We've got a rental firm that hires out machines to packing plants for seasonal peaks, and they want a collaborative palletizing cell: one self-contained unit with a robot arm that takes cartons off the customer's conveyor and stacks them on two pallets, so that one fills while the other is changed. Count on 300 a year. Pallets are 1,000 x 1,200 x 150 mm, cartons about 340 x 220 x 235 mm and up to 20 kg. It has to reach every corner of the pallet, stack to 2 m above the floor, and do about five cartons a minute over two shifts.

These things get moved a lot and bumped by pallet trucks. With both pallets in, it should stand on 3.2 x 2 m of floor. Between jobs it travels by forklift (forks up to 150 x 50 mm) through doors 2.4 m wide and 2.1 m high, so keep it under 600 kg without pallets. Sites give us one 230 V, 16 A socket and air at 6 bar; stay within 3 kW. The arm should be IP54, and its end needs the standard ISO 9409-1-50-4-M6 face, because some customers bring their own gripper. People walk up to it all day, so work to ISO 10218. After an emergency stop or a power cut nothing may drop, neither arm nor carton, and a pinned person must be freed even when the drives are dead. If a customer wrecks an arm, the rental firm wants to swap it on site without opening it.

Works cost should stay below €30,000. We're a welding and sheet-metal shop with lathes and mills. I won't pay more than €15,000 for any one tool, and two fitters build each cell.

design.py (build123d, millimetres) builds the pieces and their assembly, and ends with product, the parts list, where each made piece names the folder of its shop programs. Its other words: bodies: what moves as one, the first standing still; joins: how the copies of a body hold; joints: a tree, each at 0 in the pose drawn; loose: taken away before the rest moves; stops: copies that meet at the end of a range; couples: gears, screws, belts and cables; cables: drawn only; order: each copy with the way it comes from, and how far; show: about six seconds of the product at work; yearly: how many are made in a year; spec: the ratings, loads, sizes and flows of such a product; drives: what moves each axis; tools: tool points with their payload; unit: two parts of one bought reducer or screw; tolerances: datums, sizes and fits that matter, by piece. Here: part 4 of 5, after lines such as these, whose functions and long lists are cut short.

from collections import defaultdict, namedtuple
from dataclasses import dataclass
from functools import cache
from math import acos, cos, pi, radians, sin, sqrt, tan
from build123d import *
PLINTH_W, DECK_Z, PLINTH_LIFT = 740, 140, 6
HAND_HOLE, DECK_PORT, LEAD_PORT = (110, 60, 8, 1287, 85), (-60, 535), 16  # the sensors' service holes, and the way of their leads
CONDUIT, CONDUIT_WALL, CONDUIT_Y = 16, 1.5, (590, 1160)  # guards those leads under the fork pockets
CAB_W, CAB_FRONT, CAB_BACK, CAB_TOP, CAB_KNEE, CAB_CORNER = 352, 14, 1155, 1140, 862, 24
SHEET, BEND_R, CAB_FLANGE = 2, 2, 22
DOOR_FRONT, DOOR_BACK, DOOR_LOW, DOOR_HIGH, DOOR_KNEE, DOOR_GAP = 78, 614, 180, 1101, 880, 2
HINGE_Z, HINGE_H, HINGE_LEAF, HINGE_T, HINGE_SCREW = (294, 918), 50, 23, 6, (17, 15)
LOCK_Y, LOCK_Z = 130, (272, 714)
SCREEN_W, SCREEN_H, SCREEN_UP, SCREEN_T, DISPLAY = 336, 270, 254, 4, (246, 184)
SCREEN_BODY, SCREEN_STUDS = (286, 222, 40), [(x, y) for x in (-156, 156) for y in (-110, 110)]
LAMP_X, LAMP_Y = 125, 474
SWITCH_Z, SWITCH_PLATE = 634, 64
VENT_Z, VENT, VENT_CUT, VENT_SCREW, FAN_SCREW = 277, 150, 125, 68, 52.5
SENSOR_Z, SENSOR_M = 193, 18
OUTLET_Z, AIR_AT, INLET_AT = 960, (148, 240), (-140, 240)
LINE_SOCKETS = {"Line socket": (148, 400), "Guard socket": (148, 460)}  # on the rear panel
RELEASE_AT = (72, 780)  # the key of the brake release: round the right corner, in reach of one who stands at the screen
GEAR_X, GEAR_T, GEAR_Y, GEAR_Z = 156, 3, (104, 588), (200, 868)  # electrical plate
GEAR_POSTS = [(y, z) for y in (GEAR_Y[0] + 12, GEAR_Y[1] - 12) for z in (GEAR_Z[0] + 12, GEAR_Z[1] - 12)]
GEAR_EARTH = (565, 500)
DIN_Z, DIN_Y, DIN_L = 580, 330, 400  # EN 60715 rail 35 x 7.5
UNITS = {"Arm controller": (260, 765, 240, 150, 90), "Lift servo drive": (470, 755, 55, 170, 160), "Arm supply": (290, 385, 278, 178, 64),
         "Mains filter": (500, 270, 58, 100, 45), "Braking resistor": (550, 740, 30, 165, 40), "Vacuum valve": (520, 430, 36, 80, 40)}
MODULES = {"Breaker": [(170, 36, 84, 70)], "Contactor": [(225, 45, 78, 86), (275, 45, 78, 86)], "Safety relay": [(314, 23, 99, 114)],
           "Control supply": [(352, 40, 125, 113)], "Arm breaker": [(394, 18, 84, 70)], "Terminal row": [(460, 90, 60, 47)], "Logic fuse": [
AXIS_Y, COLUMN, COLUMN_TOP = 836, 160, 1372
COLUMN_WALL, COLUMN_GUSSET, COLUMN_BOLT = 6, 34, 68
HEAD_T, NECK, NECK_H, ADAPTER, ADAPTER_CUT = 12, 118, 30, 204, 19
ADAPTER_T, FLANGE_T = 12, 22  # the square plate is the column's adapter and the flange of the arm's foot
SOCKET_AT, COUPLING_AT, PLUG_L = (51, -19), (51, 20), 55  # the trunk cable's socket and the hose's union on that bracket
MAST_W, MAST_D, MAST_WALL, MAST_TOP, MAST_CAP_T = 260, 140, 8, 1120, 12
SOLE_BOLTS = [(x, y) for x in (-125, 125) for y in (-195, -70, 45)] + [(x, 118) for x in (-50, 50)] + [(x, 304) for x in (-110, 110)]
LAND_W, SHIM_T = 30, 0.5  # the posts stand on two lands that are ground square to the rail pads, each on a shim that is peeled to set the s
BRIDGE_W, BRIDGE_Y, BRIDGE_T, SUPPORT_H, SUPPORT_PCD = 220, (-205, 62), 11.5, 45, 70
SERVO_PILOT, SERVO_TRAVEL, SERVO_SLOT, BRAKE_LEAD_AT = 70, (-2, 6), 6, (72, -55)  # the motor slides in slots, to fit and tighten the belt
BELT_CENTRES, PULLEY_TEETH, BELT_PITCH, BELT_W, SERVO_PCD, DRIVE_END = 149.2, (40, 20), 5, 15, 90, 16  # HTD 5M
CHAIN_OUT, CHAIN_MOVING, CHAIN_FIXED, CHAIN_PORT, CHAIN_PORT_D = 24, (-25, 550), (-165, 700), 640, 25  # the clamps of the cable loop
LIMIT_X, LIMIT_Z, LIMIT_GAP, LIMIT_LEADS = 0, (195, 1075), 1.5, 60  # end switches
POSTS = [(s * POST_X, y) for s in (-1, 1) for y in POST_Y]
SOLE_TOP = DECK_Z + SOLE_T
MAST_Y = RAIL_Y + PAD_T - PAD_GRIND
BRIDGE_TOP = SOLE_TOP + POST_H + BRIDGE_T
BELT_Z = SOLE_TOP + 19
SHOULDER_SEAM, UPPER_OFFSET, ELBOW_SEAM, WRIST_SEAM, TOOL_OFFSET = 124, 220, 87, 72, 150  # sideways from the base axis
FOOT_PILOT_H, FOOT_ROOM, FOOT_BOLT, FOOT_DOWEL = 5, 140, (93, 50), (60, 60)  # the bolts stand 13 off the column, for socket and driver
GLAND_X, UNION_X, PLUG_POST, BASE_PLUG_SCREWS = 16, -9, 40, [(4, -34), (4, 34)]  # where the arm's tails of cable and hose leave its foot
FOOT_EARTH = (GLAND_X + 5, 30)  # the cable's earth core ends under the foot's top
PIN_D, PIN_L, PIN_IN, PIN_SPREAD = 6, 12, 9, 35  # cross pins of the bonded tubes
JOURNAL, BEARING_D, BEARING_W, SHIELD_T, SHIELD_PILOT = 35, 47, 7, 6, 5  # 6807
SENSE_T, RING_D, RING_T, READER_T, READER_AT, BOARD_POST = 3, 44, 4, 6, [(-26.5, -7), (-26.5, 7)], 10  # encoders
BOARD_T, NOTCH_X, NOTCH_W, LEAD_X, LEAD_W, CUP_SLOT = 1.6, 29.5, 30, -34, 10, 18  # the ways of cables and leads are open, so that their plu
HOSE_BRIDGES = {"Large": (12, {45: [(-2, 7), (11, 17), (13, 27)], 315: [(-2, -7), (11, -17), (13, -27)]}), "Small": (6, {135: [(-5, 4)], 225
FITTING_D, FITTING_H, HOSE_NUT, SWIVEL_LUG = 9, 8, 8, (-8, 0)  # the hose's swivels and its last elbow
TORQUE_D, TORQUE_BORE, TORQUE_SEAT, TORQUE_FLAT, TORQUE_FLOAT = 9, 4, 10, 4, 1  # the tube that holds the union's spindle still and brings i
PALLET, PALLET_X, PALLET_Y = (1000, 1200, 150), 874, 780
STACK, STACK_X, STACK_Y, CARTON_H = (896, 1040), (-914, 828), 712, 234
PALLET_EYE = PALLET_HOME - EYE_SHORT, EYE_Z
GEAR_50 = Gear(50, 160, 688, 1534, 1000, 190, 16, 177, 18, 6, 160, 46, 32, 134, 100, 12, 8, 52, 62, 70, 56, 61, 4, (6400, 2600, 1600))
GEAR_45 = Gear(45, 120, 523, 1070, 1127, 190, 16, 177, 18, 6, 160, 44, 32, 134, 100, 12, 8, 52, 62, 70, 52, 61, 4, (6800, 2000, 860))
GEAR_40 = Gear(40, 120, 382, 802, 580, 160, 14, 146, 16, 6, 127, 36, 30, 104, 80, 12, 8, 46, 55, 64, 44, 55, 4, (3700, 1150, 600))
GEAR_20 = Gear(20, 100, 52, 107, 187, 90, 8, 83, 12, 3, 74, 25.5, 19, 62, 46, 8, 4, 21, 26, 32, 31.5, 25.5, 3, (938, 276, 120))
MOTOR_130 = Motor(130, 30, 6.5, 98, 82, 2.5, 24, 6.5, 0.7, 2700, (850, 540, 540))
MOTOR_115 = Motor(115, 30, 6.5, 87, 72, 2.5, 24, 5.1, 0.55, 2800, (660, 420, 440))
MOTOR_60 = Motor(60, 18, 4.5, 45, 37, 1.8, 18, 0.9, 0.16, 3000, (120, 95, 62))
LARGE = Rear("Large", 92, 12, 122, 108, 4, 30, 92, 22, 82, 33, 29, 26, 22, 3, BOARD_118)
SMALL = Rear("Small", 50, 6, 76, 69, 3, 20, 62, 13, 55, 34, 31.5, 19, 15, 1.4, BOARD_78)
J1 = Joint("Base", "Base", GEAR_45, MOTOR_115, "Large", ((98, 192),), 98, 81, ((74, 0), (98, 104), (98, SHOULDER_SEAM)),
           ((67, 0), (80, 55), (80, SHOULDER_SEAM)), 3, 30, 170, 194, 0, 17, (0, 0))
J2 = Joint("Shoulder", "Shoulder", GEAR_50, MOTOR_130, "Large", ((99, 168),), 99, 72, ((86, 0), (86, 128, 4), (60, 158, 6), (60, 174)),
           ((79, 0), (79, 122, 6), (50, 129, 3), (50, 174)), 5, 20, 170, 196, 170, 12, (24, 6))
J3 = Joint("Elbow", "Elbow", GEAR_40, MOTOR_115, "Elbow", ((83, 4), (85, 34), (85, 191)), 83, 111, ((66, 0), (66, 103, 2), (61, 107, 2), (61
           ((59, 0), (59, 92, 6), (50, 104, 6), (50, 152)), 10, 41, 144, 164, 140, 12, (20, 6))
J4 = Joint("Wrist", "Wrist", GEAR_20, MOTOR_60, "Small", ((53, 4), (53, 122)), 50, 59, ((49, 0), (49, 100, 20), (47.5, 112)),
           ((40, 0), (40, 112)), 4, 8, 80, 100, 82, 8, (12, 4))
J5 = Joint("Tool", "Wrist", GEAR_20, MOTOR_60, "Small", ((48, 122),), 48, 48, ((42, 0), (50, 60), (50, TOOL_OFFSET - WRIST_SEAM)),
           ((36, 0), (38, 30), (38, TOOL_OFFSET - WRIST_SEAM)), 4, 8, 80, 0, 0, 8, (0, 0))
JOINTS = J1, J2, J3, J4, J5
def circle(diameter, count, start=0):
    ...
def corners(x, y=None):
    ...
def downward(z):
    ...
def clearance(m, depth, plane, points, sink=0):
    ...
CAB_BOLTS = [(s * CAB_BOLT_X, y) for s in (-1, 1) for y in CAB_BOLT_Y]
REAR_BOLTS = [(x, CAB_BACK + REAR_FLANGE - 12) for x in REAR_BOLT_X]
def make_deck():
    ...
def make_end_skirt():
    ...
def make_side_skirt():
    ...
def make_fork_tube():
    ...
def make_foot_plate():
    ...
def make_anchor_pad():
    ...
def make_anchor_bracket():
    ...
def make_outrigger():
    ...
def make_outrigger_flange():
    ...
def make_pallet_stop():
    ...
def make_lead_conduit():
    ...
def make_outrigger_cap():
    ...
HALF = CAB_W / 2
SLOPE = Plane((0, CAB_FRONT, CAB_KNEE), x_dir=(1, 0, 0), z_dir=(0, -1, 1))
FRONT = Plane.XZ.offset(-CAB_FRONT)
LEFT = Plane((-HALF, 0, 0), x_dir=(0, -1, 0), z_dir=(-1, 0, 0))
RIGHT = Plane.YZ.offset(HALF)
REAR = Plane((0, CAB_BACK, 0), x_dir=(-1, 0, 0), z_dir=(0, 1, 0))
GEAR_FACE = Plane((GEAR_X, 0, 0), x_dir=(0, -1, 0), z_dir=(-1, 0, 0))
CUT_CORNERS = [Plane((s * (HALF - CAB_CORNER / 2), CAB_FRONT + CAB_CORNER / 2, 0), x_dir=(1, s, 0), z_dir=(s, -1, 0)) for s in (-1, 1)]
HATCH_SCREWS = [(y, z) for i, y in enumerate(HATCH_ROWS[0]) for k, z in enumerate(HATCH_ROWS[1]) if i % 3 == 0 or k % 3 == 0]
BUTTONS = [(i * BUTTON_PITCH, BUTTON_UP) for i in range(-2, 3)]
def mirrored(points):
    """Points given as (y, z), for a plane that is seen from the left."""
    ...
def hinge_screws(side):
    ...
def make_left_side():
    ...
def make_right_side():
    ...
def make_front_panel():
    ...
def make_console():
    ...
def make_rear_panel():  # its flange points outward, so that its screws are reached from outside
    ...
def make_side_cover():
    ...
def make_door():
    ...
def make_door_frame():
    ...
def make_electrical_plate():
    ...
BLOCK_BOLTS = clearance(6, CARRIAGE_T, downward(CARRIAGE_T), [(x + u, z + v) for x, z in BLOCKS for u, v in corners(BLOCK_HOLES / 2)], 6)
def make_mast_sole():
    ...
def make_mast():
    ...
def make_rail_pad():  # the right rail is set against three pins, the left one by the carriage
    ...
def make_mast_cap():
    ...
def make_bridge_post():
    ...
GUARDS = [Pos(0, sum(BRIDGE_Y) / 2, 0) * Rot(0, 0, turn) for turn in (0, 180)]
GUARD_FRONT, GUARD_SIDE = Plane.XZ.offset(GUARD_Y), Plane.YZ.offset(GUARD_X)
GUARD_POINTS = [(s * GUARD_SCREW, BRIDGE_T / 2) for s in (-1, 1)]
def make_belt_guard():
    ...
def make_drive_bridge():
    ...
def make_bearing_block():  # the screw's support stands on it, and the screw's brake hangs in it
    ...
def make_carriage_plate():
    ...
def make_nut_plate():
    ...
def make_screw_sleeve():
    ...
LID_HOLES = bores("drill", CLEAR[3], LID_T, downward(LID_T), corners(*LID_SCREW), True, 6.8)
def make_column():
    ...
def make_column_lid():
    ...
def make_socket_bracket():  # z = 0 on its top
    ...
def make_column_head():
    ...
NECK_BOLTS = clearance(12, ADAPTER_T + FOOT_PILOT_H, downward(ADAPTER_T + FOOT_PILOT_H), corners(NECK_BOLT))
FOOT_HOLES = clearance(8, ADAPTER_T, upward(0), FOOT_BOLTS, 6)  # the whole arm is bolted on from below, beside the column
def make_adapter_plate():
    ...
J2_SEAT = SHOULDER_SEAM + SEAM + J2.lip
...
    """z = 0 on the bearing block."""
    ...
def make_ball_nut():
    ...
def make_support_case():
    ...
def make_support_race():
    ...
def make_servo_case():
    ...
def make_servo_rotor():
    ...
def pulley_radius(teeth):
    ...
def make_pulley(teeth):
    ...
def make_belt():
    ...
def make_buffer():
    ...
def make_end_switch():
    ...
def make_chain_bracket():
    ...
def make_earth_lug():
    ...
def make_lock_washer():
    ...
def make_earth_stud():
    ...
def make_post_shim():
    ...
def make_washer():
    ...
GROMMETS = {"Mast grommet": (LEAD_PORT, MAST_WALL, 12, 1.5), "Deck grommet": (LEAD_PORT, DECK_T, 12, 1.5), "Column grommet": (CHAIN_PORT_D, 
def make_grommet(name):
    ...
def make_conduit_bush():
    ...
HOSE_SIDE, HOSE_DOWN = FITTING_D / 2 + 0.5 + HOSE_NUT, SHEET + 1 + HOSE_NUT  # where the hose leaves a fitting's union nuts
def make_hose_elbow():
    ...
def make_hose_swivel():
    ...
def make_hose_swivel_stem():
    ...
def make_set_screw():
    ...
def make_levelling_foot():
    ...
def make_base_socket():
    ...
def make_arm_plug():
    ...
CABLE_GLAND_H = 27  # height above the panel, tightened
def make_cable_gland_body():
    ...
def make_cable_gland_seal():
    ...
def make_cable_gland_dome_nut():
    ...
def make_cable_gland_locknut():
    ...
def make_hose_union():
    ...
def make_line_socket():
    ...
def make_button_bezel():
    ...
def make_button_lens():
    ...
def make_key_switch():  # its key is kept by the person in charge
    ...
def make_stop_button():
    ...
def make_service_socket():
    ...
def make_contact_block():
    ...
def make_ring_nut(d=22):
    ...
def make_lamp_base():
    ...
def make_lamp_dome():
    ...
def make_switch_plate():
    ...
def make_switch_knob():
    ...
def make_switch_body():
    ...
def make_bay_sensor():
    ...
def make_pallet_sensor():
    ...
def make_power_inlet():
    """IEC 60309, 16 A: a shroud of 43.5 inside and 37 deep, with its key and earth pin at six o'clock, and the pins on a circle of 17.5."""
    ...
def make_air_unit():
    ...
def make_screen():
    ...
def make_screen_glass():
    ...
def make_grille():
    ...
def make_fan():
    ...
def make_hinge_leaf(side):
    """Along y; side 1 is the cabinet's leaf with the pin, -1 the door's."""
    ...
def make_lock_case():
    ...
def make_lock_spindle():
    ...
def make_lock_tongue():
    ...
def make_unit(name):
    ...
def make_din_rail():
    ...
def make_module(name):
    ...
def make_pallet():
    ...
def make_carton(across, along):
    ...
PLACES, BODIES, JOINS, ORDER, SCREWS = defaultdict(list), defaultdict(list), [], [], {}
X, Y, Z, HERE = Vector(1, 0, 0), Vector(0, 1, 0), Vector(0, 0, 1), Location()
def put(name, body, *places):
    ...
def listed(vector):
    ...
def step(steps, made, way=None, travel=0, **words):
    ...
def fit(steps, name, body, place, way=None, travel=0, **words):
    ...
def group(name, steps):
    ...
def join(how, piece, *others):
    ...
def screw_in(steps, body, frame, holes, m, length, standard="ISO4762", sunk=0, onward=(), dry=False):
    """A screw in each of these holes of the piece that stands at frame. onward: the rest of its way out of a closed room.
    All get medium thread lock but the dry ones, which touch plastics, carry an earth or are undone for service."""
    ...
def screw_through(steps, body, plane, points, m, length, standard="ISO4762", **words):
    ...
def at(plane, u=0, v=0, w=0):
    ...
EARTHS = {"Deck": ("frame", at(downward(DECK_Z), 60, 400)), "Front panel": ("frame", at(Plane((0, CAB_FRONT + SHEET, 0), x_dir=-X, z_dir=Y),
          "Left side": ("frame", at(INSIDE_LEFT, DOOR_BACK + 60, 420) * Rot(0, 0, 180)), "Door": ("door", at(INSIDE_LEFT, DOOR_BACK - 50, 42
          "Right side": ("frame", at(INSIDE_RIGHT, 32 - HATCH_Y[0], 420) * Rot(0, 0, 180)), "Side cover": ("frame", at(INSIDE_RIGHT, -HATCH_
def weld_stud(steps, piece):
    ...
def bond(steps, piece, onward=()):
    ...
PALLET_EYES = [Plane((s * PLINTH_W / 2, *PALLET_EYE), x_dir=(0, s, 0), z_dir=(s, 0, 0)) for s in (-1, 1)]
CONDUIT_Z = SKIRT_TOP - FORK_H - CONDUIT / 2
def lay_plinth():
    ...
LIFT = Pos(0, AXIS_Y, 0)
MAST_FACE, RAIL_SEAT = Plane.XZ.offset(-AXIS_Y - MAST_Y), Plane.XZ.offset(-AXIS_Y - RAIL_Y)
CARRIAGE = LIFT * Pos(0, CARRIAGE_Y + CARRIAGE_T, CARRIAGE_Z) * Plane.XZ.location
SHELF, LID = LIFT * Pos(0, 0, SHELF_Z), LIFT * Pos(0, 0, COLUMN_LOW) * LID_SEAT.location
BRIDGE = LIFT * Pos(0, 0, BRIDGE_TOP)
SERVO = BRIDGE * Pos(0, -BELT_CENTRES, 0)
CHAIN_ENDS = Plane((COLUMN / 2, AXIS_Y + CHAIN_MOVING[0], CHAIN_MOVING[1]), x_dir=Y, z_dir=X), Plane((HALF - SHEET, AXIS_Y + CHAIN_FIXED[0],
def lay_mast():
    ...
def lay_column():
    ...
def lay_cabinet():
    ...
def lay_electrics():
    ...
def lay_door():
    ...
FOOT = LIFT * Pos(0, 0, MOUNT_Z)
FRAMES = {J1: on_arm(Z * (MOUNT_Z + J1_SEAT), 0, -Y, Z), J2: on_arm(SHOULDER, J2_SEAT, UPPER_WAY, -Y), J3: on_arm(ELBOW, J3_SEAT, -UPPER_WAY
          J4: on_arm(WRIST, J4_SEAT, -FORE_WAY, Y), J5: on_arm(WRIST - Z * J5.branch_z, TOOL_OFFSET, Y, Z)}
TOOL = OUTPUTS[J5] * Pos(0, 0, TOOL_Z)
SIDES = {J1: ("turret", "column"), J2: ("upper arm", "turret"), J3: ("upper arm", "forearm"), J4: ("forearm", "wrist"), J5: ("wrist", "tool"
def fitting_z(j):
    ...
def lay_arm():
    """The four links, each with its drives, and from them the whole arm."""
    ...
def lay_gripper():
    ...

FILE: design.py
def lay_cell():
    base, mast, column, cabinet, electrics, door = lay_plinth(), lay_mast(), lay_column(), lay_cabinet(), lay_electrics(), lay_door()
    arm, (stem, gripper), bench = lay_arm(), lay_gripper(), []
    fit(bench, "Side cover", "frame", RIGHT)
    weld_stud(bench, "Side cover")
    bond(bench, "Side cover")
    cover, steps = group("side cover", bench), []
    step(steps, base)
    step(steps, mast, Z, 30)
    screw_in(steps, "frame", LIFT, clearance(10, 0, downward(SOLE_TOP), SOLE_BOLTS), 10, 30)
    step(steps, put("Post shim", "frame", *[LIFT * Pos(x, y, SOLE_TOP - SHIM_T) for x, y in POSTS]), Z, 30)
    step(steps, put("Bridge post", "frame", *[LIFT * Pos(x, y, SOLE_TOP) for x, y in POSTS]), Z, 30)
    step(steps, column, -Y, 450)
    screw_in(steps, "column", CARRIAGE, BLOCK_BOLTS, 6, 20)
    screw_in(steps, "frame", BRIDGE, clearance(8, 0, downward(0), POSTS), 8, 60)  # tightened last: the nut, run right down, centres bridge and bearing in the play of their holes
    for guard in GUARDS:
        place = BRIDGE * Pos(0, 0, -BRIDGE_T) * guard
        fit(steps, "Belt guard", "frame", place, path=[[0, 0, 25], listed(Plane(place).x_dir * 300)])
        screw_in(steps, "frame", place, clearance(4, 0, GUARD_SIDE, GUARD_POINTS), 4, 8, "ISO7380", dry=True)
    step(steps, cabinet, Z, 1300)
    screw_through(steps, "frame", downward(DECK_Z + SHEET), CAB_BOLTS, 6, 12, onward=[Z * 100, -X * 400])
    screw_through(steps, "frame", downward(DECK_Z + SHEET), REAR_BOLTS, 6, 12)
    step(steps, electrics, -X, 400)
    screw_through(steps, "frame", GEAR_FACE, mirrored(GEAR_POSTS), 6, 10, "ISO7380")
    step(steps, door, -X, 60)
    for z, points in zip(HINGE_Z, (hinge_screws(1)[:2], hinge_screws(1)[2:])):
        screw_through(steps, "frame", Plane.YZ.offset(2 * SHEET - HALF), points, 4, 10, "ISO7380", onward=[X * 18, Z * (540 - z), Y * 60, X * 400])
    for i, z in enumerate(LOCK_Z):
        fit(steps, "Lock tongue", f"lock {i + 1}", at(LEFT, -LOCK_Y, z), path=[[24, 0, 0], [0, 0, 540 - z], [0, 580, 0], [400, 0, 0]])
    step(steps, cover, X, 30)
    screw_through(steps, "frame", RIGHT.offset(SHEET), HATCH_SCREWS, 4, 8, "ISO7380", dry=True)
    fit(steps, "Column head", "column", LIFT * Pos(0, 0, COLUMN_TOP), Z, 20)
    screw_in(steps, "column", LIFT, clearance(10, 0, downward(COLUMN_TOP + HEAD_T), corners(COLUMN_BOLT)), 10, 30, "ISO7380")
    adapter = FOOT * Pos(0, 0, -ADAPTER_T)
    adapter_plate = fit(steps, "Adapter plate", "column", adapter, Z, 20)
    screw_in(steps, "column", adapter, NECK_BOLTS, 12, 40)
    join("press", fit(steps, "Foot dowel", "column", FOOT * Pos(*FOOT_DOWEL, -10), Z, 20), adapter_plate)
    step(steps, arm, Z, 40)
    for way in (X, Y, -X, -Y):
        screw_in(steps, "column", adapter, [b for b in FOOT_HOLES if b.at.dot(way) > COLUMN / 2], 8, 20, onward=[-Z * 150, way * 400])
    fit(steps, "Arm plug", "column", SHELF * Pos(*SOCKET_AT, 0), path=[[0, 0, 15], [80, 0, 0]])  # it hangs on the arm's tail, and is mated through the hand hole
    fit(steps, "Column lid", "column", LID, X, 20)
    screw_in(steps, "column", LID, LID_HOLES, 3, 10, "ISO10642", 0.04)
    lug = FOOT * Pos(0, 0, FLANGE_T)
    fit(steps, "Earth cover", "column", lug, -X, 50)
    screw_in(steps, "column", lug, LUG_HOLES, 3, 12)
    step(steps, stem, -Z, 220)
    screw_in(steps, "tool", TOOL, STEM_HOLES, 6, 16, "ISO7380")
    step(steps, gripper, -Z, 30)
    screw_in(steps, "tool", TOOL * Pos(0, 0, STEM_END), STEM_FOOT_HOLES, 6, 16, "ISO7380")
    for side, s, middle in zip(("left pallet", "right pallet"), (-1, 1), STACK_X):
        pallet, lower = fit(steps, "Pallet", side, Pos(s * PALLET_X, PALLET_Y, 0), -Y, 1400), {}
        for name, level, across, along in (("Lower carton", 0, 4, 3), ("Upper carton", 1, 3, 4)):
            for i in range(across):
                for k in range(2 if level and i == 2 else along):
                    u, v = (i + 0.5) / across, (k + 0.5) / along
                    carton = fit(steps, name, side, Pos(middle + STACK[0] * (u - 0.5), STACK_Y + STACK[1] * (v - 0.5), PALLET[2] + level * CARTON_H), Z, 260)
                    if level:
                        join("rests", carton, *[c for (a, b), c in lower.items() if abs(a - u) < 0.28 and abs(b - v) < 0.28])
                    else:
                        lower[u, v] = carton
                        join("rests", carton, pallet)
    ORDER.extend(steps)


lay_cell()


# ================================================================ cables and hoses
CABLES, BEND_RATIO = [], 3.25
PLUG_DEPTH = 15  # a large plug's contacts lie this far inside the socket
RISE_X = 76  # a large motor's leads turn onto the board within this, clear of the cap's spigot
# line: diameter, finish, its place in a hollow shaft, its place in a small board's notch, how far aside it passes a large board, its pole
Line = namedtuple("Line", "d finish lane notch aside pole")
PLUS, MINUS = Line(3, "red rubber", (-2.6, 5.1), (35.6, 11), 24, 1), Line(3, "black rubber", (-2.6, -5.1), (36, 7), 28, -1)
BUS, AIR_LINE = Line(2, "violet rubber", (4.4, 4.6), (33, -6), 20, 0), Line(6, "blue rubber", (0, 0), (35.5, 0), 0, 0)
EARTH = 3.5, "#9ab820 rubber"


def cable(d, finish, route, free=None):
    """Straight runs between corners (body, point), with a bend at each. After corner number free it hangs in a loop."""
    through = []
    for i, (body, p) in enumerate(route):
        before = (p - route[i - 1][1]).normalized() if i and i - 1 != free else None
        after = (route[i + 1][1] - p).normalized() if i + 1 < len(route) and i != free else None
        if before is None or after is None or before.dot(after) > 0.9999:
            through.append([body, listed(p), listed(after if before is None else before)])
        else:
            leg = BEND_RATIO * d * tan(acos(before.dot(after)) / 2)
            through += [[body, listed(p + way * reach), listed(way)] for way, reach in ((before, -leg), (after, leg))]
    apart = [b for a, b in zip([None, *through], through) if a is None or (Vector(a[1]) - Vector(b[1])).length > 0.8]
    CABLES.append({"d": d, "finish": finish, "through": apart})


def inside(j, *points, side=0):
    return [(SIDES[j][side], (FRAMES[j] * Pos(*p)).position) for p in points]


def board_top(j):
    return j.board_z + BOARD_T


def over_board(j, line):
    """The height at which a line crosses the board."""
    power, bus = (4.2, 20) if j.rear is LARGE else (2.6, 10)
    return fitting_z(j) + FITTING_H / 2 if line is AIR_LINE else board_top(j) + (bus if line is BUS else power)


def lane(j, line):
    """Its place in the hollow shaft; each pole keeps to its own side of the board's sockets."""
    return line.lane[0], line.lane[1] * (j.rear.board.plus if line.pole else 1)


def socket(j, line, which):
    """Where a line ends on a board, seen from its last corner; the hose ends on its swivel or elbow."""
    board, level = j.rear.board, over_board(j, line)
    if line is AIR_LINE:
        return inside(j, (HOSE_SIDE, 0, level) if which == "outer" else (0, 0, fitting_z(j) - HOSE_DOWN))
    x, y = getattr(board, f"{which}_{'bus' if line is BUS else 'power'}")
    y += line.pole * board.plus * board.power_pitch / 2
    if line is BUS:
        return inside(j, (x, y, level), (x, y, board_top(j) + 3))
    return inside(j, *[(32 - 2 * line.pole, line.aside, level), (x + 12, y, level)] * (j.rear is LARGE and which == "outer"), (x - PLUG_DEPTH * (j.rear is LARGE), y, level))


def through_shaft(j, line):
    """From the output flange to the board; the wires wind round the hose over this length."""
    return inside(j, (*lane(j, line), j.back + j.disc), side=1) + inside(j, *[(*lane(j, line), over_board(j, line))] * (line is not AIR_LINE)) + socket(j, line, "inner")


def to_branch(j, line):
    """From the board, round the drive, into the housing's branch."""
    level, route = over_board(j, line), socket(j, line, "outer")[::-1]
    x, y = (sqrt((cup_radius(j) + 4.5) ** 2 - line.aside ** 2), line.aside) if j.rear is LARGE else line.notch
    if j is J3:
        return route + inside(j, (75, y, level), (130, y, j.branch_z + line.lane[0]))
    route += inside(j, (x, y, level))
    return route + {J2: inside(j, (x, y, j.branch_z + 20)), J4: inside(j, (x, y, 76), (140, y, 76)), J5: inside(j, (x, y, 91))}.get(j, [])


def on_axis(j, line, z):
    """A corner on the joint's axis, in the piece that its output flange plugs into."""
    return inside(j, (*lane(j, line), z), side=1)


def hops(line):
    """From board to board, out to the tool."""
    return [to_branch(J1, line) + on_axis(J2, line, cup_radius(J1) + 9 - J2_SEAT) + through_shaft(J2, line),
            to_branch(J2, line) + to_branch(J3, line)[::-1],
            through_shaft(J3, line)[::-1] + on_axis(J3, line, -J3_SEAT) + to_branch(J4, line)[::-1],
            through_shaft(J4, line)[::-1] + on_axis(J4, line, 48 + J4_SEAT - TOOL_OFFSET) + to_branch(J5, line)[::-1]]


def lay_sensor_leads():
    """The vacuum sensor's four ways: CAN and logic feed from the tool board's free bus socket, and 0 V from the minus of its free supply socket.
    They are sleeved to the torque tube down to the union's spindle, and go on from the slip ring to the ejector."""
    for line, d, angle in ((BUS, BUS.d, 45), (MINUS, 1.2, 210)):
        (x, y), (u, v) = circle(TORQUE_D + d + 0.2, 1, angle)[0], circle(15.5, 1, angle)[0]
        cable(d, line.finish, inside(J5, (x, y, TORQUE_Z + TORQUE_SEAT), (x, y, over_board(J5, line))) + socket(J5, line, "inner"))
        cable(d, line.finish, [("tool", (TOOL * Pos(u, v, z)).position) for z in (SWIVEL_Z, STEM_END + 95)])


def lay_joint_leads(j):
    board, large, d, way_out, surface = j.rear.board, j.rear is LARGE, j.rear.lead, lead_exit(j).origin, board_top(j)
    top, thin, level = surface + (7.5 if large else 2.6), d / 2 + 0.5, surface + 12.5
    plugged = lambda u, v: [(u, v, level), (u, v, surface + 3)]
    winding = lambda y, z: (sqrt((j.motor.od / 2 - j.motor.rim - 0.75) ** 2 - y ** 2), y, z)
    for i, (side, up) in enumerate(circle(1.16 * d, 3, -30)):  # the three phases
        y, z, turn, u, v = way_out.Y + side, way_out.Z + up, way_out.X + BEND_RATIO * d - up, board.motor[0], board.motor[1] + board.phase_pitch * (1 - i)
        rise = [(min(turn, RISE_X - up), y, top), (u + 7.5, v, top)] if large else [(turn, y, 68), (34, -9.5 - 1.6 * i, 88), (34, -9.5 - 1.6 * i, top)]
        cable(d, "orange rubber", inside(j, winding(y, z), (turn, y, z), *rise, (u - PLUG_DEPTH * large, v, top)))
    y, z, turn = way_out.Y - 0.75 * d, way_out.Z + 0.45 * d, way_out.X + 4  # the winding's thermistor
    rise = [(turn, y, level)] if large else [(turn, y, 68), (31.5, -13, 86), (31.5, -13, level)]
    cable(0.8, "white rubber", inside(j, winding(y, z), (turn, y, z), *rise, *plugged(*board.thermistor)))
    reader, brake_z = READER_AT[0][0] - 4, j.cup_end + SHIELD_T + j.rear.brake_h - 5
    leads = ((-j.rear.brake / 2, 1, brake_z, board.brake), (reader, -1, j.sense_z - READER_T / 2, board.motor_encoder), (reader, 0, j.sense_z + SENSE_T + READER_T / 2, board.output_encoder))
    for x, place, z, mouth in leads:  # round the rim, to the top of the board
        cable(thin, "grey rubber", inside(j, (x, 2.5 * place, z), (board.lane, 2.5 * place, z), (board.lane, 2.5 * place, level), *plugged(*mouth)))


def from_cabinet(start, aside, upright, end, depth):
    """Down from the fixed clamp in a loop, up through the moving clamp, into the column as far as x = upright, and beside the screw's sleeve to its end under the socket bracket."""
    moving, fixed = (clamp.from_local_coords((0, 0, CHAIN_OUT)) + Y * aside for clamp in CHAIN_ENDS)
    port, over, top = Vector(moving.X, moving.Y, CHAIN_PORT + 3), fixed + Z * 75, (SHELF * Pos(*end, -depth)).position
    frame = [start, Vector(30, start.Y, start.Z), Vector(30, over.Y - 75, start.Z), Vector(30, over.Y - 75, over.Z), over, fixed - Z * 12]
    column = [moving - Z * 12, port, Vector(upright, port.Y, port.Z), top - Z * 50, top]
    return [("frame", p) for p in frame] + [("column", p) for p in column], len(frame) - 1


def tail(x, z, end, height, bow):
    """From the arm's foot down through the neck to the socket bracket; bow: where it bellies out, with slack to pull it off."""
    points = [FOOT * Pos(x, 0, z), LIFT * Pos(x, 0, COLUMN_TOP + 8), LIFT * Pos(*bow, COLUMN_TOP - 45), SHELF * Pos(*end, height + 22), SHELF * Pos(*end, height)]
    return [("column", p.position) for p in points]


def from_stud(piece, *more):
    """Out of the barrel of an earth lug; more: further corners (along, off the sheet)."""
    body, place = EARTHS[piece]
    return [(body, (place * Pos(0, along, off)).position) for along, off in ((14, 3.1), (30, 3.1), *more)]


def terminal(name, u=0, v=0, index=0):
    """A point on the face of a unit in the cabinet."""
    y, z, depth = (*UNITS[name][:2], UNITS[name][4]) if name in UNITS else (MODULES[name][index][0], DIN_Z, MODULES[name][index][3])
    return [Vector(GEAR_X - depth, y + u, z + v)]


def behind(plane, u, v, depth, stub=25):
    return [plane.from_local_coords((u, v, -depth - more)) for more in (0, stub)]


def patch(d, finish, first, second, x):
    """Between two places in the cabinet: each end runs across to the plane at x, where the cable goes upright and level."""
    a, b = (Vector(x, end[-1].Y, end[-1].Z) for end in (first, second))
    elbow = [Vector(x, a.Y, b.Z)] if min(abs(a.Y - b.Y), abs(a.Z - b.Z)) > 2 * BEND_RATIO * d + 1 else []
    cable(d, finish, [("frame", p) for p in (*first, a, *elbow, b, *second[::-1])])

def lay_cables():
    for j in JOINTS:
        lay_joint_leads(j)
    panel = FOOT_CEILING - PLUG_POST
    for line, x, y, top in ((PLUS, GLAND_X - 1, -3.5, 7), (MINUS, GLAND_X - 1, 3.5, 7), (BUS, GLAND_X - 4, 0, 7), (AIR_LINE, UNION_X, 0, 10)):
        start = [("column", (FOOT * Pos(x, y, panel + top + rise)).position) for rise in (0, 7)]
        for route in (start + on_axis(J1, line, J1.back - 6) + through_shaft(J1, line), *hops(line)):
            cable(line.d, line.finish, route)
    lay_sensor_leads()
    x, y, lug = *FOOT_EARTH, FOOT_CEILING - 2.3
    cable(*EARTH, [("column", (FOOT * Pos(*p)).position) for p in ((x - 1.5, 0, panel + 7), (x, 0, lug), (x, y - 14, lug))])
    cable(12, "black rubber", tail(GLAND_X, panel - SHEET - CABLE_GLAND_H, SOCKET_AT, PLUG_L, (2, -16)))
    cable(AIR_LINE.d, AIR_LINE.finish, tail(UNION_X, panel - 12, COUPLING_AT, 10, (-25, 40)))
    cable(12, "black rubber", *from_cabinet(terminal("Terminal row", 34)[0], -3, 26, SOCKET_AT, 26))
    cable(AIR_LINE.d, AIR_LINE.finish, *from_cabinet(terminal("Vacuum valve", 0, 28)[0], 6.3, 50, COUPLING_AT, 12))
    mains, low, row, controller, drive, relay = "black rubber", "grey rubber", "Terminal row", "Arm controller", "Lift servo drive", "Safety relay"
    beside_mast = lambda place, depth=12: behind(REAR, *place, depth, CAB_BACK - DOOR_BACK + 8 - depth)
    patch(6, AIR_LINE.finish, beside_mast(AIR_AT), terminal("Vacuum valve", 0, -28), -100)
    patch(8, mains, beside_mast((INLET_AT[0] - 10, INLET_AT[1]), 20), behind(FRONT, 15, SWITCH_Z - 18, 58, 30), -80)
    patch(8, mains, behind(FRONT, 15, SWITCH_Z + 18, 58, 30), terminal("Breaker", 0, 15), -45)
    patch(4, low, behind(FRONT, -15, SWITCH_Z, 58, 16), terminal(relay, 9), -45)  # the main switch's auxiliary contacts
    patch(8, mains, terminal("Breaker", 0, -15), terminal("Mains filter", 0, -35), 40)
    patch(8, mains, terminal("Mains filter", 12, 38), terminal("Arm supply", 100, -60), 25)
    patch(6, mains, terminal("Mains filter", 0, 20), terminal(drive, -14, -70), -30)
    patch(6, mains, terminal("Mains filter", -12, 38), terminal("Control supply", 0, -25), 10)
    lug = [GEAR_FACE.from_local_coords((-GEAR_EARTH[0], GEAR_EARTH[1] + rise, 2.3)) for rise in (14, 32)]
    patch(*EARTH, terminal(row, 38, -12), lug, 80)
    patch(*EARTH, beside_mast((INLET_AT[0] - 10, INLET_AT[1] - 9), 20), terminal(row, 31, -12), 50)
    for piece, u, x in (("Deck", 24, 20), ("Front panel", 43, -5)):
        patch(*EARTH, [p for _, p in from_stud(piece)], terminal(row, u, -12), x)
    for first, second in (("Door", "Left side"), ("Side cover", "Right side")):  # with slack, for opening
        cable(*EARTH, from_stud(first, (44, 14)) + from_stud(second, (44, 14))[::-1], 2)
    patch(8, mains, terminal("Arm supply", -90, 70), terminal("Contactor", -12, -14), 40)
    patch(8, mains, terminal("Contactor", -12, 14), terminal("Contactor", -5, 14, 1), 40)
    patch(8, mains, terminal("Contactor", -12, -14, 1), terminal("Arm breaker", 0, -15), 32)
    patch(4, mains, terminal("Arm supply", 115, 70), terminal("Logic fuse", 0, -15), 60)
    patch(4, low, terminal("Logic fuse", 0, 15), terminal(relay, 6, 10), 4)
    patch(4, low, terminal(relay, -6, -10), terminal(row, -14, -10), 10)
    for v, end, x in ((8, terminal(row, -14, 10), -38), (-8, terminal("Contactor", 4, -14), 48)):
        patch(4, low, behind(RIGHT, RELEASE_AT[0], RELEASE_AT[1] + v, 48), end, x)
    patch(4, low, terminal("Contactor", 14, -14), terminal("Contactor", 4, -14, 1), 52)
    for place, end, x in zip(LINE_SOCKETS.values(), (terminal(controller, 105, -25), terminal(relay, -6, 10)), (-92, -76)):
        patch(5, low, beside_mast(place), end, x)
    hole, z = BRIDGE.position + Vector(*BRAKE_LEAD_AT), BELT_Z - 2
    lead = [Vector(42, AXIS_Y, BRIDGE_TOP - BRIDGE_T), Vector(42, AXIS_Y, z), Vector(hole.X, hole.Y, z), hole + Z * 70, Vector(hole.X, DOOR_BACK - 20, BRIDGE_TOP + 70)]
    patch(4, "orange rubber", lead, terminal(drive, 14, -35), -60)
    patch(8, mains, terminal("Arm breaker", 0, 15), terminal(row, 10, 12), 35)
    patch(5, mains, terminal("Braking resistor", 0, -70), terminal("Arm supply", 128, 30), 70)
    patch(4, low, terminal("Control supply", 0, 25), terminal(row, -38, 10), 25)
    patch(4, low, terminal(row, -30, 10), terminal(controller, 105, -60), 18)
    patch(4, BUS.finish, terminal(row, -22, 10), terminal(controller, 95, -50), 12)
    patch(4, low, terminal(row, -38, -10), terminal(relay, 0, -20), 20)
    for i in (0, 1):
        patch(4, low, terminal(relay, 8 * i - 4, 0), terminal("Contactor", 12, 0, i), 26 - 6 * i)
    patch(4, low, terminal(relay, 4, 20), terminal(drive, -14, -40), -22)
    patch(4, "light grey rubber", terminal(controller, 105, 0), terminal(drive, -14, 10), -22)
    patch(4, low, terminal("Vacuum valve", 10, 0), terminal(controller, 85, -62), -12)
    servo = SERVO.position + Vector(0, -53, 112)
    for d, finish, x, v, plane in ((7, "orange rubber", -9, -60, -70), (5, "light grey rubber", 9, 40, -50)):
        patch(d, finish, [servo + X * x, servo + X * x - Y * 5 * d], terminal(drive, 14, v), plane)
    for i, z in enumerate(LIMIT_Z):
        y, level = AXIS_Y + MAST_Y + MAST_D / 2, SOLE_TOP + 57 + 6 * i
        within = [Vector(LIMIT_X, y, z), Vector(LIMIT_X + 60 * (1 - i), y, level)]
        patch(4, low, [MAST_FACE.from_local_coords((LIMIT_X, z, -14)), *within, Vector(145, y, level), Vector(145, DOOR_BACK - 5, level)], terminal(drive, 0, 60 + 10 * i), -110 - 6 * i)
    patch(4, low, behind(FRONT, -42, VENT_Z + 52, 37), terminal(row, -22, -10), -12)
    patch(5, "light grey rubber", behind(SLOPE, 20, SCREEN_UP, SCREEN_BODY[2]), terminal(controller, 0, 60), -20)
    for i, (u, v) in enumerate(BUTTONS):
        patch(4, low, behind(SLOPE, u, v, 48 if i else 12, 20 + 5 * i + 36 * (not i)), terminal(relay, -4, 20) if i == 4 else terminal(controller, -100 + 10 * i, 30 - 10 * i), -84 if i < 3 else -28 - i)
    for i, (s, corner) in enumerate(zip((-1, 1), CUT_CORNERS)):
        patch(4, low, behind(downward(CAB_TOP), s * LAMP_X, LAMP_Y, 12, 40), terminal(controller, 60 + 10 * i, 60 + 6 * i), -36 - 5 * i)
        patch(4, low, behind(corner, 0, SENSOR_Z, 42, 20), terminal(controller, -60 + 10 * i, -60 + 8 * i), -60 + 6 * i)
        x, y = DECK_PORT[0] + 2.5 * s, DECK_PORT[1]
        under_deck = [PALLET_EYES[i].from_local_coords((0, 0, -43)), Vector(x, *PALLET_EYE), Vector(x, CONDUIT_Y[1] + 40, CONDUIT_Z), Vector(x, y, CONDUIT_Z), Vector(x, y, DECK_Z + 40)]
        patch(4, low, under_deck, terminal(controller, 20 + 10 * i, -66 + 6 * i), x + 35 * s)


lay_cables()


def copies(name, piece):
    return [place * piece for place in PLACES[name]]


if __name__ == "__main__":
    assembly = Compound(children=[
        *copies("Deck", make_deck()),  # Deck
        *copies("End skirt", make_end_skirt()),  # End skirt
        *copies("Side skirt", make_side_skirt()),  # Side skirt
        *copies("Fork tube", make_fork_tube()),  # Fork tube
        *copies("Foot plate", make_foot_plate()),  # Foot plate
        *copies("Anchor pad", make_anchor_pad()),  # Anchor pad
        *copies("Anchor bracket", make_anchor_bracket()),  # Anchor bracket
        *copies("Outrigger", make_outrigger()),  # Outrigger
        *copies("Outrigger flange", make_outrigger_flange()),  # Outrigger flange
        *copies("Outrigger cap", make_outrigger_cap()),  # Outrigger cap
        *copies("Pallet stop", make_pallet_stop()),  # Pallet stop
        *copies("Lead conduit", make_lead_conduit()),  # Lead conduit
        *copies("Left side", make_left_side()),  # Left side
        *copies("Right side", make_right_side()),  # Right side
        *copies("Front panel", make_front_panel()),  # Front panel
        *copies("Console", make_console()),  # Console
        *copies("Rear panel", make_rear_panel()),  # Rear panel
        *copies("Side cover", make_side_cover()),  # Side cover
        *copies("Door", make_door()),  # Door
        *copies("Door frame", make_door_frame()),  # Door frame
        *copies("Electrical plate", make_electrical_plate()),  # Electrical plate
        *copies("Mast sole", make_mast_sole()),  # Mast sole
        *copies("Mast", make_mast()),  # Mast
        *copies("Mast cap", make_mast_cap()),  # Mast cap
        *copies("Rail pad", make_rail_pad()),  # Rail pad
        *copies("Bridge post", make_bridge_post()),  # Bridge post
        *copies("Drive bridge", make_drive_bridge()),  # Drive bridge
        *copies("Bearing block", make_bearing_block()),  # Bearing block
        *copies("Carriage plate", make_carriage_plate()),  # Carriage plate
        *copies("Nut plate", make_nut_plate()),  # Nut plate
        *copies("Screw sleeve", make_screw_sleeve()),  # Screw sleeve
        *copies("Column", make_column()),  # Column
        *copies("Column lid", make_column_lid()),  # Column lid
        *copies("Socket bracket", make_socket_bracket()),  # Socket bracket
        *copies("Column head", make_column_head()),  # Column head
        *copies("Adapter plate", make_adapter_plate()),  # Adapter plate
        *copies("Arm foot", make_arm_foot()),  # Arm foot
        *copies("Earth cover", make_earth_cover()),  # Earth cover
        *copies("Base housing", make_housing(J1)),  # Base housing
        *copies("Shoulder housing", make_housing(J2)),  # Shoulder housing
        *copies("Elbow housing", make_housing(J3)),  # Elbow housing
        *copies("Wrist housing", make_housing(J4)),  # Wrist housing
        *copies("Tool housing", make_housing(J5)),  # Tool housing
        *copies("Forearm elbow", make_forearm_elbow()),  # Forearm elbow
        *copies("Upper arm tube", make_upper_arm_tube()),  # Upper arm tube
        *copies("Forearm tube", make_forearm_tube()),  # Forearm tube
        *copies("Base cap", make_cap(J1)),  # Base cap
        *copies("Shoulder cap", make_cap(J2)),  # Shoulder cap
        *copies("Elbow cap", make_cap(J3)),  # Elbow cap
        *copies("Wrist cap", make_cap(J4)),  # Wrist cap
        *copies("Tool cap", make_cap(J5)),  # Tool cap
        *copies("Shoulder output flange", make_output_flange(J2)),  # Shoulder output flange
        *copies("Elbow output flange", make_output_flange(J3)),  # Elbow output flange
        *copies("Wrist output flange", make_output_flange(J4)),  # Wrist output flange
        *copies("Tool flange", make_tool_flange()),  # Tool flange
        *copies("Torque tube", make_torque_tube()),  # Torque tube
        *copies("Base output shaft", make_output_shaft(J1)),  # Base output shaft
        *copies("Shoulder output shaft", make_output_shaft(J2)),  # Shoulder output shaft
        *copies("Elbow output shaft", make_output_shaft(J3)),  # Elbow output shaft
        *copies("Wrist output shaft", make_output_shaft(J4)),  # Wrist output shaft
        *copies("Base rotor shaft", make_rotor_shaft(J1)),  # Base rotor shaft
        *copies("Shoulder rotor shaft", make_rotor_shaft(J2)),  # Shoulder rotor shaft
        *copies("Elbow rotor shaft", make_rotor_shaft(J3)),  # Elbow rotor shaft
        *copies("Wrist rotor shaft", make_rotor_shaft(J4)),  # Wrist rotor shaft
        *copies("Base seam band", make_seam_band(J1)),  # Base seam band
        *copies("Shoulder seam band", make_seam_band(J2)),  # Shoulder seam band
        *copies("Elbow seam band", make_seam_band(J3)),  # Elbow seam band
        *copies("Wrist seam band", make_seam_band(J4)),  # Wrist seam band
        *copies("Connector plate", make_connector_plate()),  # Connector plate
        *copies("Belt guard", make_belt_guard()),  # Belt guard
        *copies("Stem head", make_stem_head()),  # Stem head
        *copies("Stem tube", make_stem_tube()),  # Stem tube
        *copies("Stem foot", make_stem_foot()),  # Stem foot
        *copies("Vacuum body", make_vacuum_body()),  # Vacuum body
        *copies("Gasket", make_gasket()),  # Gasket
        *copies("Port plate", make_port_plate()),  # Port plate
        *copies("Foam pad", make_foam_pad()),  # Foam pad
        *copies("Large end shield", make_end_shield(LARGE)),  # Large end shield
        *copies("Large encoder plate", make_encoder_plate(LARGE)),  # Large encoder plate
        *copies("Large support bush", make_support_bush(LARGE)),  # Large support bush
        *copies("Large brake", make_brake_body(LARGE)),  # Large brake
        *copies("Large brake disc", make_brake_disc(LARGE)),  # Large brake disc
        *copies("Elbow brake", make_brake_body(LARGE)),  # Elbow brake
        *copies("Elbow brake disc", make_brake_disc(LARGE)),  # Elbow brake disc
        *copies("Large motor encoder ring", make_motor_ring(LARGE)),  # Large motor encoder ring
        *copies("Large output encoder ring", make_output_ring(LARGE)),  # Large output encoder ring
        *copies("Heat pad", make_heat_pad()),  # Heat pad
        *copies("Large board standoff", make_standoff(LARGE.screw, BOARD_POST, 8)),  # Large board standoff
        *copies("Large drive board", make_drive_board(LARGE)),  # Large drive board
        *copies("Large hose bridge", make_hose_bridge(LARGE)),  # Large hose bridge
        *copies("Large bridge standoff", make_standoff(LARGE.screw, HOSE_BRIDGES["Large"][0], 8)),  # Large bridge standoff
        *copies("Small end shield", make_end_shield(SMALL)),  # Small end shield
        *copies("Small encoder plate", make_encoder_plate(SMALL)),  # Small encoder plate
        *copies("Small support bush", make_support_bush(SMALL)),  # Small support bush
        *copies("Small brake", make_brake_body(SMALL)),  # Small brake
        *copies("Small brake disc", make_brake_disc(SMALL)),  # Small brake disc
        *copies("Small motor encoder ring", make_motor_ring(SMALL)),  # Small motor encoder ring
        *copies("Small output encoder ring", make_output_ring(SMALL)),  # Small output encoder ring
        *copies("Small standoff", make_standoff(SMALL.screw, SMALL.post, 12)),  # Small standoff
        *copies("Small board standoff", make_standoff(SMALL.screw, BOARD_POST, 8)),  # Small board standoff
        *copies("Small drive board", make_drive_board(SMALL)),  # Small drive board
        *copies("Small hose bridge", make_hose_bridge(SMALL)),  # Small hose bridge
        *copies("Small bridge standoff", make_standoff(SMALL.screw, HOSE_BRIDGES["Small"][0], 8)),  # Small bridge standoff
        *copies("Reducer 50 case", make_reducer_case(GEAR_50)),  # Reducer 50 case
        *copies("Reducer 50 output bearing ring", make_reducer_output(GEAR_50)),  # Reducer 50 output bearing ring
        *copies("Reducer 50 wave generator", make_reducer_input(GEAR_50)),  # Reducer 50 wave generator
        *copies("Reducer 45 case", make_reducer_case(GEAR_45)),  # Reducer 45 case
        *copies("Reducer 45 output bearing ring", make_reducer_output(GEAR_45)),  # Reducer 45 output bearing ring
        *copies("Reducer 45 wave generator", make_reducer_input(GEAR_45)),  # Reducer 45 wave generator
        *copies("Reducer 40 case", make_reducer_case(GEAR_40)),  # Reducer 40 case
        *copies("Reducer 40 output bearing ring", make_reducer_output(GEAR_40)),  # Reducer 40 output bearing ring
        *copies("Reducer 40 wave generator", make_reducer_input(GEAR_40)),  # Reducer 40 wave generator
        *copies("Reducer 20 case", make_reducer_case(GEAR_20)),  # Reducer 20 case
        *copies("Reducer 20 output bearing ring", make_reducer_output(GEAR_20)),  # Reducer 20 output bearing ring
        *copies("Reducer 20 wave generator", make_reducer_input(GEAR_20)),  # Reducer 20 wave generator
        *copies("Motor 130 stator", make_stator(MOTOR_130)),  # Motor 130 stator
        *copies("Motor 130 windings", make_windings(MOTOR_130)),  # Motor 130 windings
        *copies("Motor 130 rotor", make_rotor(MOTOR_130)),  # Motor 130 rotor
        *copies("Motor 115 stator", make_stator(MOTOR_115)),  # Motor 115 stator
        *copies("Motor 115 windings", make_windings(MOTOR_115)),  # Motor 115 windings
        *copies("Motor 115 rotor", make_rotor(MOTOR_115)),  # Motor 115 rotor
        *copies("Motor 60 stator", make_stator(MOTOR_60)),  # Motor 60 stator
        *copies("Motor 60 windings", make_windings(MOTOR_60)),  # Motor 60 windings
        *copies("Motor 60 rotor", make_rotor(MOTOR_60)),  # Motor 60 rotor
        *copies("Bearing inner ring", make_bearing_ring(True)),  # Bearing inner ring
        *copies("Bearing outer ring", make_bearing_ring(False)),  # Bearing outer ring
        *copies("Motor encoder reader", make_reader(True)),  # Motor encoder reader
        *copies("Output encoder reader", make_reader(False)),  # Output encoder reader
        *copies("Cap seal 170", make_o_ring(int(cap_ring_d(J2)))),  # Cap seal 170
        *copies("Cap seal 144", make_o_ring(int(cap_ring_d(J3)))),  # Cap seal 144
        *copies("Cap seal 80", make_o_ring(int(cap_ring_d(J4)))),  # Cap seal 80
        *copies("Ejector", make_ejector()),  # Ejector
        *copies("Nose seal", make_o_ring(int(NOSE_GROOVE))),  # Nose seal
        *copies("Rotary union", make_swivel_body()),  # Rotary union
        *copies("Rotary union spindle", make_swivel_spindle()),  # Rotary union spindle
        *copies("Guide rail", make_rail()),  # Guide rail
        *copies("Guide block", make_guide_block()),  # Guide block
        *copies("Ball screw", make_ball_screw()),  # Ball screw
        *copies("Ball nut", make_ball_nut()),  # Ball nut
        *copies("Screw support", make_support_case()),  # Screw support
        *copies("Screw support race", make_support_race()),  # Screw support race
        *copies("Screw brake", make_brake_body(LARGE)),  # Screw brake
        *copies("Screw brake disc", make_screw_brake_disc()),  # Screw brake disc
        *copies("Lift servo", make_servo_case()),  # Lift servo
        *copies("Lift servo rotor", make_servo_rotor()),  # Lift servo rotor
        *copies("Screw pulley", make_pulley(PULLEY_TEETH[0])),  # Screw pulley
        *copies("Servo pulley", make_pulley(PULLEY_TEETH[1])),  # Servo pulley
        *copies("Key", make_key()),  # Key
        *copies("Lift belt", make_belt()),  # Lift belt
        *copies("Buffer", make_buffer()),  # Buffer
        *copies("End switch", make_end_switch()),  # End switch
        *copies("Cable clamp", make_chain_bracket()),  # Cable clamp
        *copies("Base connector", make_base_socket()),  # Base connector
        *copies("Arm plug", make_arm_plug()),  # Arm plug
        *copies("Cable gland body", make_cable_gland_body()),  # Cable gland body
        *copies("Cable gland seal", make_cable_gland_seal()),  # Cable gland seal
        *copies("Cable gland dome nut", make_cable_gland_dome_nut()),  # Cable gland dome nut
        *copies("Cable gland locknut", make_cable_gland_locknut()),  # Cable gland locknut
        *copies("Connector nut", make_ring_nut()),  # Connector nut
        *copies("Connector standoff", make_standoff(4, PLUG_POST, 8)),  # Connector standoff
        *copies("Hose union", make_hose_union()),  # Hose union
        *copies("Hose union nut", make_ring_nut(12)),  # Hose union nut
        *copies("Earth lug", make_earth_lug()),  # Earth lug
        *copies("Lock washer", make_lock_washer()),  # Lock washer
        *copies("Mast grommet", make_grommet("Mast grommet")),  # Mast grommet
        *copies("Deck grommet", make_grommet("Deck grommet")),  # Deck grommet
        *copies("Conduit bush", make_conduit_bush()),  # Conduit bush
        *copies("Column grommet", make_grommet("Column grommet")),  # Column grommet
        *copies("Hose elbow", make_hose_elbow()),  # Hose elbow
        *copies("Hose swivel", make_hose_swivel()),  # Hose swivel
        *copies("Hose swivel stem", make_hose_swivel_stem()),  # Hose swivel stem
        *copies("Earth stud", make_earth_stud()),  # Earth stud
        *copies("Set screw with thread lock", make_set_screw()),  # Set screw with thread lock
        *copies("Washer M5", make_washer()),  # Washer M5
        *copies("Post shim", make_post_shim()),  # Post shim
        *copies("Levelling foot", make_levelling_foot()),  # Levelling foot
        *copies("Button bezel", make_button_bezel()),  # Button bezel
        *copies("Start lens", make_button_lens()),  # Start lens
        *copies("Reset lens", make_button_lens()),  # Reset lens
        *copies("Halt lens", make_button_lens()),  # Halt lens
        *copies("Release key switch", make_key_switch()),  # Release key switch
        *copies("Release contacts", make_contact_block()),  # Release contacts
        *copies("Button contacts", make_contact_block()),  # Button contacts
        *copies("Stop button", make_stop_button()),  # Stop button
        *copies("Stop contacts", make_contact_block()),  # Stop contacts
        *copies("Service socket", make_service_socket()),  # Service socket
        *copies("Socket nut", make_ring_nut()),  # Socket nut
        *copies("Lamp base", make_lamp_base()),  # Lamp base
        *copies("Lamp dome", make_lamp_dome()),  # Lamp dome
        *copies("Lamp nut", make_ring_nut()),  # Lamp nut
        *copies("Main switch plate", make_switch_plate()),  # Main switch plate
        *copies("Main switch knob", make_switch_knob()),  # Main switch knob
        *copies("Main switch body", make_switch_body()),  # Main switch body
        *copies("Bay sensor", make_bay_sensor()),  # Bay sensor
        *copies("Bay sensor nut", make_ring_nut(SENSOR_M)),  # Bay sensor nut
        *copies("Pallet sensor", make_pallet_sensor()),  # Pallet sensor
        *copies("Pallet sensor nut", make_ring_nut(SENSOR_M)),  # Pallet sensor nut
        *copies("Power inlet", make_power_inlet()),  # Power inlet
        *copies("Line socket", make_line_socket()),  # Line socket
        *copies("Line socket nut", make_ring_nut()),  # Line socket nut
        *copies("Guard socket", make_line_socket()),  # Guard socket
        *copies("Guard socket nut", make_ring_nut()),  # Guard socket nut
        *copies("Filter regulator", make_air_unit()),  # Filter regulator
        *copies("Regulator nut", make_ring_nut()),  # Regulator nut
        *copies("Touch screen", make_screen()),  # Touch screen
        *copies("Screen glass", make_screen_glass()),  # Screen glass
        *copies("Filter grille", make_grille()),  # Filter grille
        *copies("Fan", make_fan()),  # Fan
        *copies("Frame leaf", make_hinge_leaf(1)),  # Frame leaf
        *copies("Door leaf", make_hinge_leaf(-1)),  # Door leaf
        *copies("Lock case", make_lock_case()),  # Lock case
        *copies("Lock spindle", make_lock_spindle()),  # Lock spindle
        *copies("Lock nut", make_ring_nut()),  # Lock nut
        *copies("Lock tongue", make_lock_tongue()),  # Lock tongue
        *copies("Plate spacer", make_plate_spacer()),  # Plate spacer
        *copies("Arm controller", make_unit("Arm controller")),  # Arm controller
        *copies("Lift servo drive", make_unit("Lift servo drive")),  # Lift servo drive
        *copies("Arm supply", make_unit("Arm supply")),  # Arm supply
        *copies("Mains filter", make_unit("Mains filter")),  # Mains filter
        *copies("Braking resistor", make_unit("Braking resistor")),  # Braking resistor
        *copies("Vacuum valve", make_unit("Vacuum valve")),  # Vacuum valve
        *copies("Mounting rail", make_din_rail()),  # Mounting rail
        *copies("Breaker", make_module("Breaker")),  # Breaker
        *copies("Arm breaker", make_module("Arm breaker")),  # Arm breaker
        *copies("Logic fuse", make_module("Logic fuse")),  # Logic fuse
        *copies("Contactor", make_module("Contactor")),  # Contactor
        *copies("Safety relay", make_module("Safety relay")),  # Safety relay
        *copies("Control supply", make_module("Control supply")),  # Control supply
        *copies("Terminal row", make_module("Terminal row")),  # Terminal row
        *copies("Clinch nut", make_clinch_nut()),  # Clinch nut
        *copies("Cross pin", make_dowel(PIN_D, PIN_L)),  # Cross pin
        *copies("Foot dowel", make_dowel(8, 20)),  # Foot dowel
        *copies("Tool dowel", make_dowel(6, 12)),  # Tool dowel
        *copies("Nut M4", make_nut(4)),  # Nut M4
        *copies("Nut M5", make_nut(5)),  # Nut M5
        *copies("Nut M16", make_nut(16)),  # Nut M16
        *copies("Pallet", make_pallet()),  # Pallet
        *copies("Lower carton", make_carton(4, 3)),  # Lower carton
        *copies("Upper carton", make_carton(3, 4)),  # Upper carton
        *copies("Countersunk screw M3x10 with thread lock", make_screw("ISO10642", 3, 10)),  # Countersunk screw M3x10 with thread lock
        *copies("Countersunk screw M4x16 with thread lock", make_screw("ISO10642", 4, 16)),  # Countersunk screw M4x16 with thread lock
        *copies("Countersunk screw M6x25 with thread lock", make_screw("ISO10642", 6, 25)),  # Countersunk screw M6x25 with thread lock
        *copies("Cap screw M3x6 with thread lock", make_screw("ISO4762", 3, 6)),  # Cap screw M3x6 with thread lock
        *copies("Cap screw M3x10 with thread lock", make_screw("ISO4762", 3, 10)),  # Cap screw M3x10 with thread lock
        *copies("Cap screw M3x12 with thread lock", make_screw("ISO4762", 3, 12)),  # Cap screw M3x12 with thread lock
        *copies("Cap screw M3x14 with thread lock", make_screw("ISO4762", 3, 14)),  # Cap screw M3x14 with thread lock
        *copies("Cap screw M4x8 with thread lock", make_screw("ISO4762", 4, 8)),  # Cap screw M4x8 with thread lock
        *copies("Cap screw M4x12 with thread lock", make_screw("ISO4762", 4, 12)),  # Cap screw M4x12 with thread lock
        *copies("Cap screw M4x14 with thread lock", make_screw("ISO4762", 4, 14)),  # Cap screw M4x14 with thread lock
        *copies("Cap screw M4x25 with thread lock", make_screw("ISO4762", 4, 25)),  # Cap screw M4x25 with thread lock
        *copies("Cap screw M4x35", make_screw("ISO4762", 4, 35)),  # Cap screw M4x35
        *copies("Cap screw M4x40 with thread lock", make_screw("ISO4762", 4, 40)),  # Cap screw M4x40 with thread lock
        *copies("Cap screw M5x10 with thread lock", make_screw("ISO4762", 5, 10)),  # Cap screw M5x10 with thread lock
        *copies("Cap screw M5x30 with thread lock", make_screw("ISO4762", 5, 30)),  # Cap screw M5x30 with thread lock
        *copies("Cap screw M6x12 with thread lock", make_screw("ISO4762", 6, 12)),  # Cap screw M6x12 with thread lock
        *copies("Cap screw M6x20 with thread lock", make_screw("ISO4762", 6, 20)),  # Cap screw M6x20 with thread lock
        *copies("Cap screw M6x25 with thread lock", make_screw("ISO4762", 6, 25)),  # Cap screw M6x25 with thread lock
        *copies("Cap screw M6x35 with thread lock", make_screw("ISO4762", 6, 35)),  # Cap screw M6x35 with thread lock
        *copies("Cap screw M8x20 with thread lock", make_screw("ISO4762", 8, 20)),  # Cap screw M8x20 with thread lock
        *copies("Cap screw M8x25 with thread lock", make_screw("ISO4762", 8, 25)),  # Cap screw M8x25 with thread lock
        *copies("Cap screw M8x30 with thread lock", make_screw("ISO4762", 8, 30)),  # Cap screw M8x30 with thread lock
        *copies("Cap screw M8x60 with thread lock", make_screw("ISO4762", 8, 60)),  # Cap screw M8x60 with thread lock
        *copies("Cap screw M10x30 with thread lock", make_screw("ISO4762", 10, 30)),  # Cap screw M10x30 with thread lock
        *copies("Cap screw M10x35 with thread lock", make_screw("ISO4762", 10, 35)),  # Cap screw M10x35 with thread lock
        *copies("Cap screw M12x40 with thread lock", make_screw("ISO4762", 12, 40)),  # Cap screw M12x40 with thread lock
        *copies("Button screw M4x8", make_screw("ISO7380", 4, 8)),  # Button screw M4x8
        *copies("Button screw M4x8 with thread lock", make_screw("ISO7380", 4, 8)),  # Button screw M4x8 with thread lock
        *copies("Button screw M4x10", make_screw("ISO7380", 4, 10)),  # Button screw M4x10
        *copies("Button screw M4x10 with thread lock", make_screw("ISO7380", 4, 10)),  # Button screw M4x10 with thread lock
        *copies("Button screw M4x12", make_screw("ISO7380", 4, 12)),  # Button screw M4x12
        *copies("Button screw M5x6", make_screw("ISO7380", 5, 6)),  # Button screw M5x6
        *copies("Button screw M5x12 with thread lock", make_screw("ISO7380", 5, 12)),  # Button screw M5x12 with thread lock
        *copies("Button screw M6x8 with thread lock", make_screw("ISO7380", 6, 8)),  # Button screw M6x8 with thread lock
        *copies("Button screw M6x10 with thread lock", make_screw("ISO7380", 6, 10)),  # Button screw M6x10 with thread lock
        *copies("Button screw M6x16 with thread lock", make_screw("ISO7380", 6, 16)),  # Button screw M6x16 with thread lock
        *copies("Button screw M6x25 with thread lock", make_screw("ISO7380", 6, 25)),  # Button screw M6x25 with thread lock
        *copies("Button screw M10x30 with thread lock", make_screw("ISO7380", 10, 30)),  # Button screw M10x30 with thread lock
    ])


GREY, DARK, BRIGHT, BLACK = "#77787a paint", "#4b4b4d plastic", "aluminium", "black plastic"
STEEL, THIN, ALU, CAST = "mild steel S235", "steel DC01", "aluminium 6061-T6", "aluminium A356"


def made(name, material, finish):
    return {name: {"folder": name.lower().replace(" ", "_"), "material": material, "finish": finish}}


def bought(name, sold_as, material, finish, grams, tapped_holes=None, **words):
    return {name: {"bought": sold_as, "material": material, "finish": finish, "grams": grams, **({"threads": tapped_holes} if tapped_holes else {}), **words}}

def reducer(g):
    name = f"strain wave reducer, hollow unit {g.size}, {g.ratio} to 1, {g.rated} N m, high-torque series, with crossed roller output bearing and lip seals, bore {g.bore}"
    return {**bought(f"Reducer {g.size} case", name, "alloy steel", "grey steel", g.grams[0]),
            **bought(f"Reducer {g.size} output bearing ring", name, "bearing steel", "bright steel", g.grams[1], threads(False, g.out_screw, *output_threads(g))),
            **bought(f"Reducer {g.size} wave generator", name, "alloy steel", "bright steel", g.grams[2], threads(False, g.stub_screw, circle(g.stub_pcd, 6), g.stub_end, g.stub_end - 9))}


def motor(m):
    name = f"frameless torque motor {m.od} x {m.stack}, bore {m.bore}, {m.torque} N m, 48 V, {m.rpm} rpm, motor constant {m.constant}, with thermistor"
    return {**bought(f"Motor {m.od} stator", name, "laminated silicon steel", "steel", m.grams[0]), **bought(f"Motor {m.od} windings", name, "copper, potted", "copper", m.grams[1]),
            **bought(f"Motor {m.od} rotor", name, "steel ring with neodymium magnets", "nickel", m.grams[2])}


ROTOR_ENCODER = "magnetic encoder ring and reader 44, absolute 17 bit, 3.3 V"
JOINT_ENCODER = "magnetic encoder ring and reader 44, absolute 19 bit with a turn counter that needs no battery, 3.3 V"


def brake(name, r, torque, hub=f"hollow shaft {JOURNAL}"):
    large = r is LARGE
    sold_as = f"spring-applied brake {torque} N m, 24 V {12 if large else 6} W, {hub}, {r.brake} x {r.brake_h}"
    return {**bought(f"{name} brake", sold_as, STEEL, "zinc steel", 720 if large else 160), **bought(f"{name} brake disc", sold_as, "steel hub, disc with linings", "black linings", 40 if not large else 240 if name == "Screw" else 90)}


def rear_kit(r):
    return {**made(f"{r.name} end shield", ALU, BRIGHT), **made(f"{r.name} encoder plate", "aluminium 5052-H32", BRIGHT), **made(f"{r.name} support bush", "acetal (POM)", "white plastic"),
            **bought(f"{r.name} motor encoder ring", ROTOR_ENCODER, STEEL, "blackened steel", 18), **bought(f"{r.name} output encoder ring", JOINT_ENCODER, STEEL, "blackened steel", 32),
            **made(f"{r.name} drive board", "FR4", "green"), **standoff(f"{r.name} board standoff", r.screw, BOARD_POST, 8),
            **made(f"{r.name} hose bridge", "galvanised steel DX51D", "zinc steel"), **standoff(f"{r.name} bridge standoff", r.screw, HOSE_BRIDGES[r.name][0], 8)}


def set_screw_hole(teeth):
    return [thread(False, 4, (0, -DRIVE_END / 2, 0), (0, -round(pulley_radius(teeth), 1), 0))]


def grommets():
    return {name: {"bought": f"rubber grommet for a {hole} mm hole, {hole} x {bore}, {panel} mm panel", "material": "rubber", "finish": "black rubber"} for name, (hole, panel, bore, _) in GROMMETS.items()}


def standoff(name, m, length, stud):
    return bought(name, f"hexagon standoff M{m} x {length}, male-female, stud {stud}", "steel", "zinc steel", round(m * m * length / 50, 1), threads(True, m, [(0, 0)], 0, -stud) + threads(False, m, [(0, 0)], length, standoff_floor(length)))


def head(name, sold_as, finish, grams, d=22, length=12, material="PA6"):
    return bought(name, sold_as, material, finish, grams, threads(True, d, [(0, 0)], 0, -length, 1.5 if d >= 20 else 1))


def back(name, sold_as, grams, d=22, material="PA6", finish=BLACK):
    return bought(name, sold_as, material, finish, grams, threads(False, d, [(0, 0)], -SHEET, -SHEET - 6, 1.5 if d >= 20 else 1))


BUTTON, STOP = "illuminated push button 22 mm, momentary, 1 NO, 24 V", "emergency stop button 22 mm, 32 mm head, twist release, 2 NC"
RELEASE = "panel key switch 22 mm, 2 positions, spring return, 3 NO (two make early), 48 V"
LAMP, MAIN = "dome signal lamp 48 mm, LED 24 V 2 W", "main switch, rotary isolator 32 A 400 V, 2-pole, with 2 auxiliary contacts that open early, plate 64 x 64"
SOCKET, SENSOR = "USB service socket 22 mm with cap", "photoelectric sensor M18 x 1, diffuse, 1 m, with M12 plug, 24 V"
EYE, PLUG = "photoelectric sensor M18 x 1, plain barrel, background suppression beyond 15 mm, with M12 plug, 24 V", "keyed hybrid bulkhead socket M23 for a 22 mm hole, 2 x 40 A, earth and 6 signal contacts"
INLET, AIR = "panel inlet IEC 60309, 230 V 16 A, 2 poles and earth, flange 62", "air filter regulator G1/4 with gauge and shut-off valve, 10 bar, bulkhead outlet"
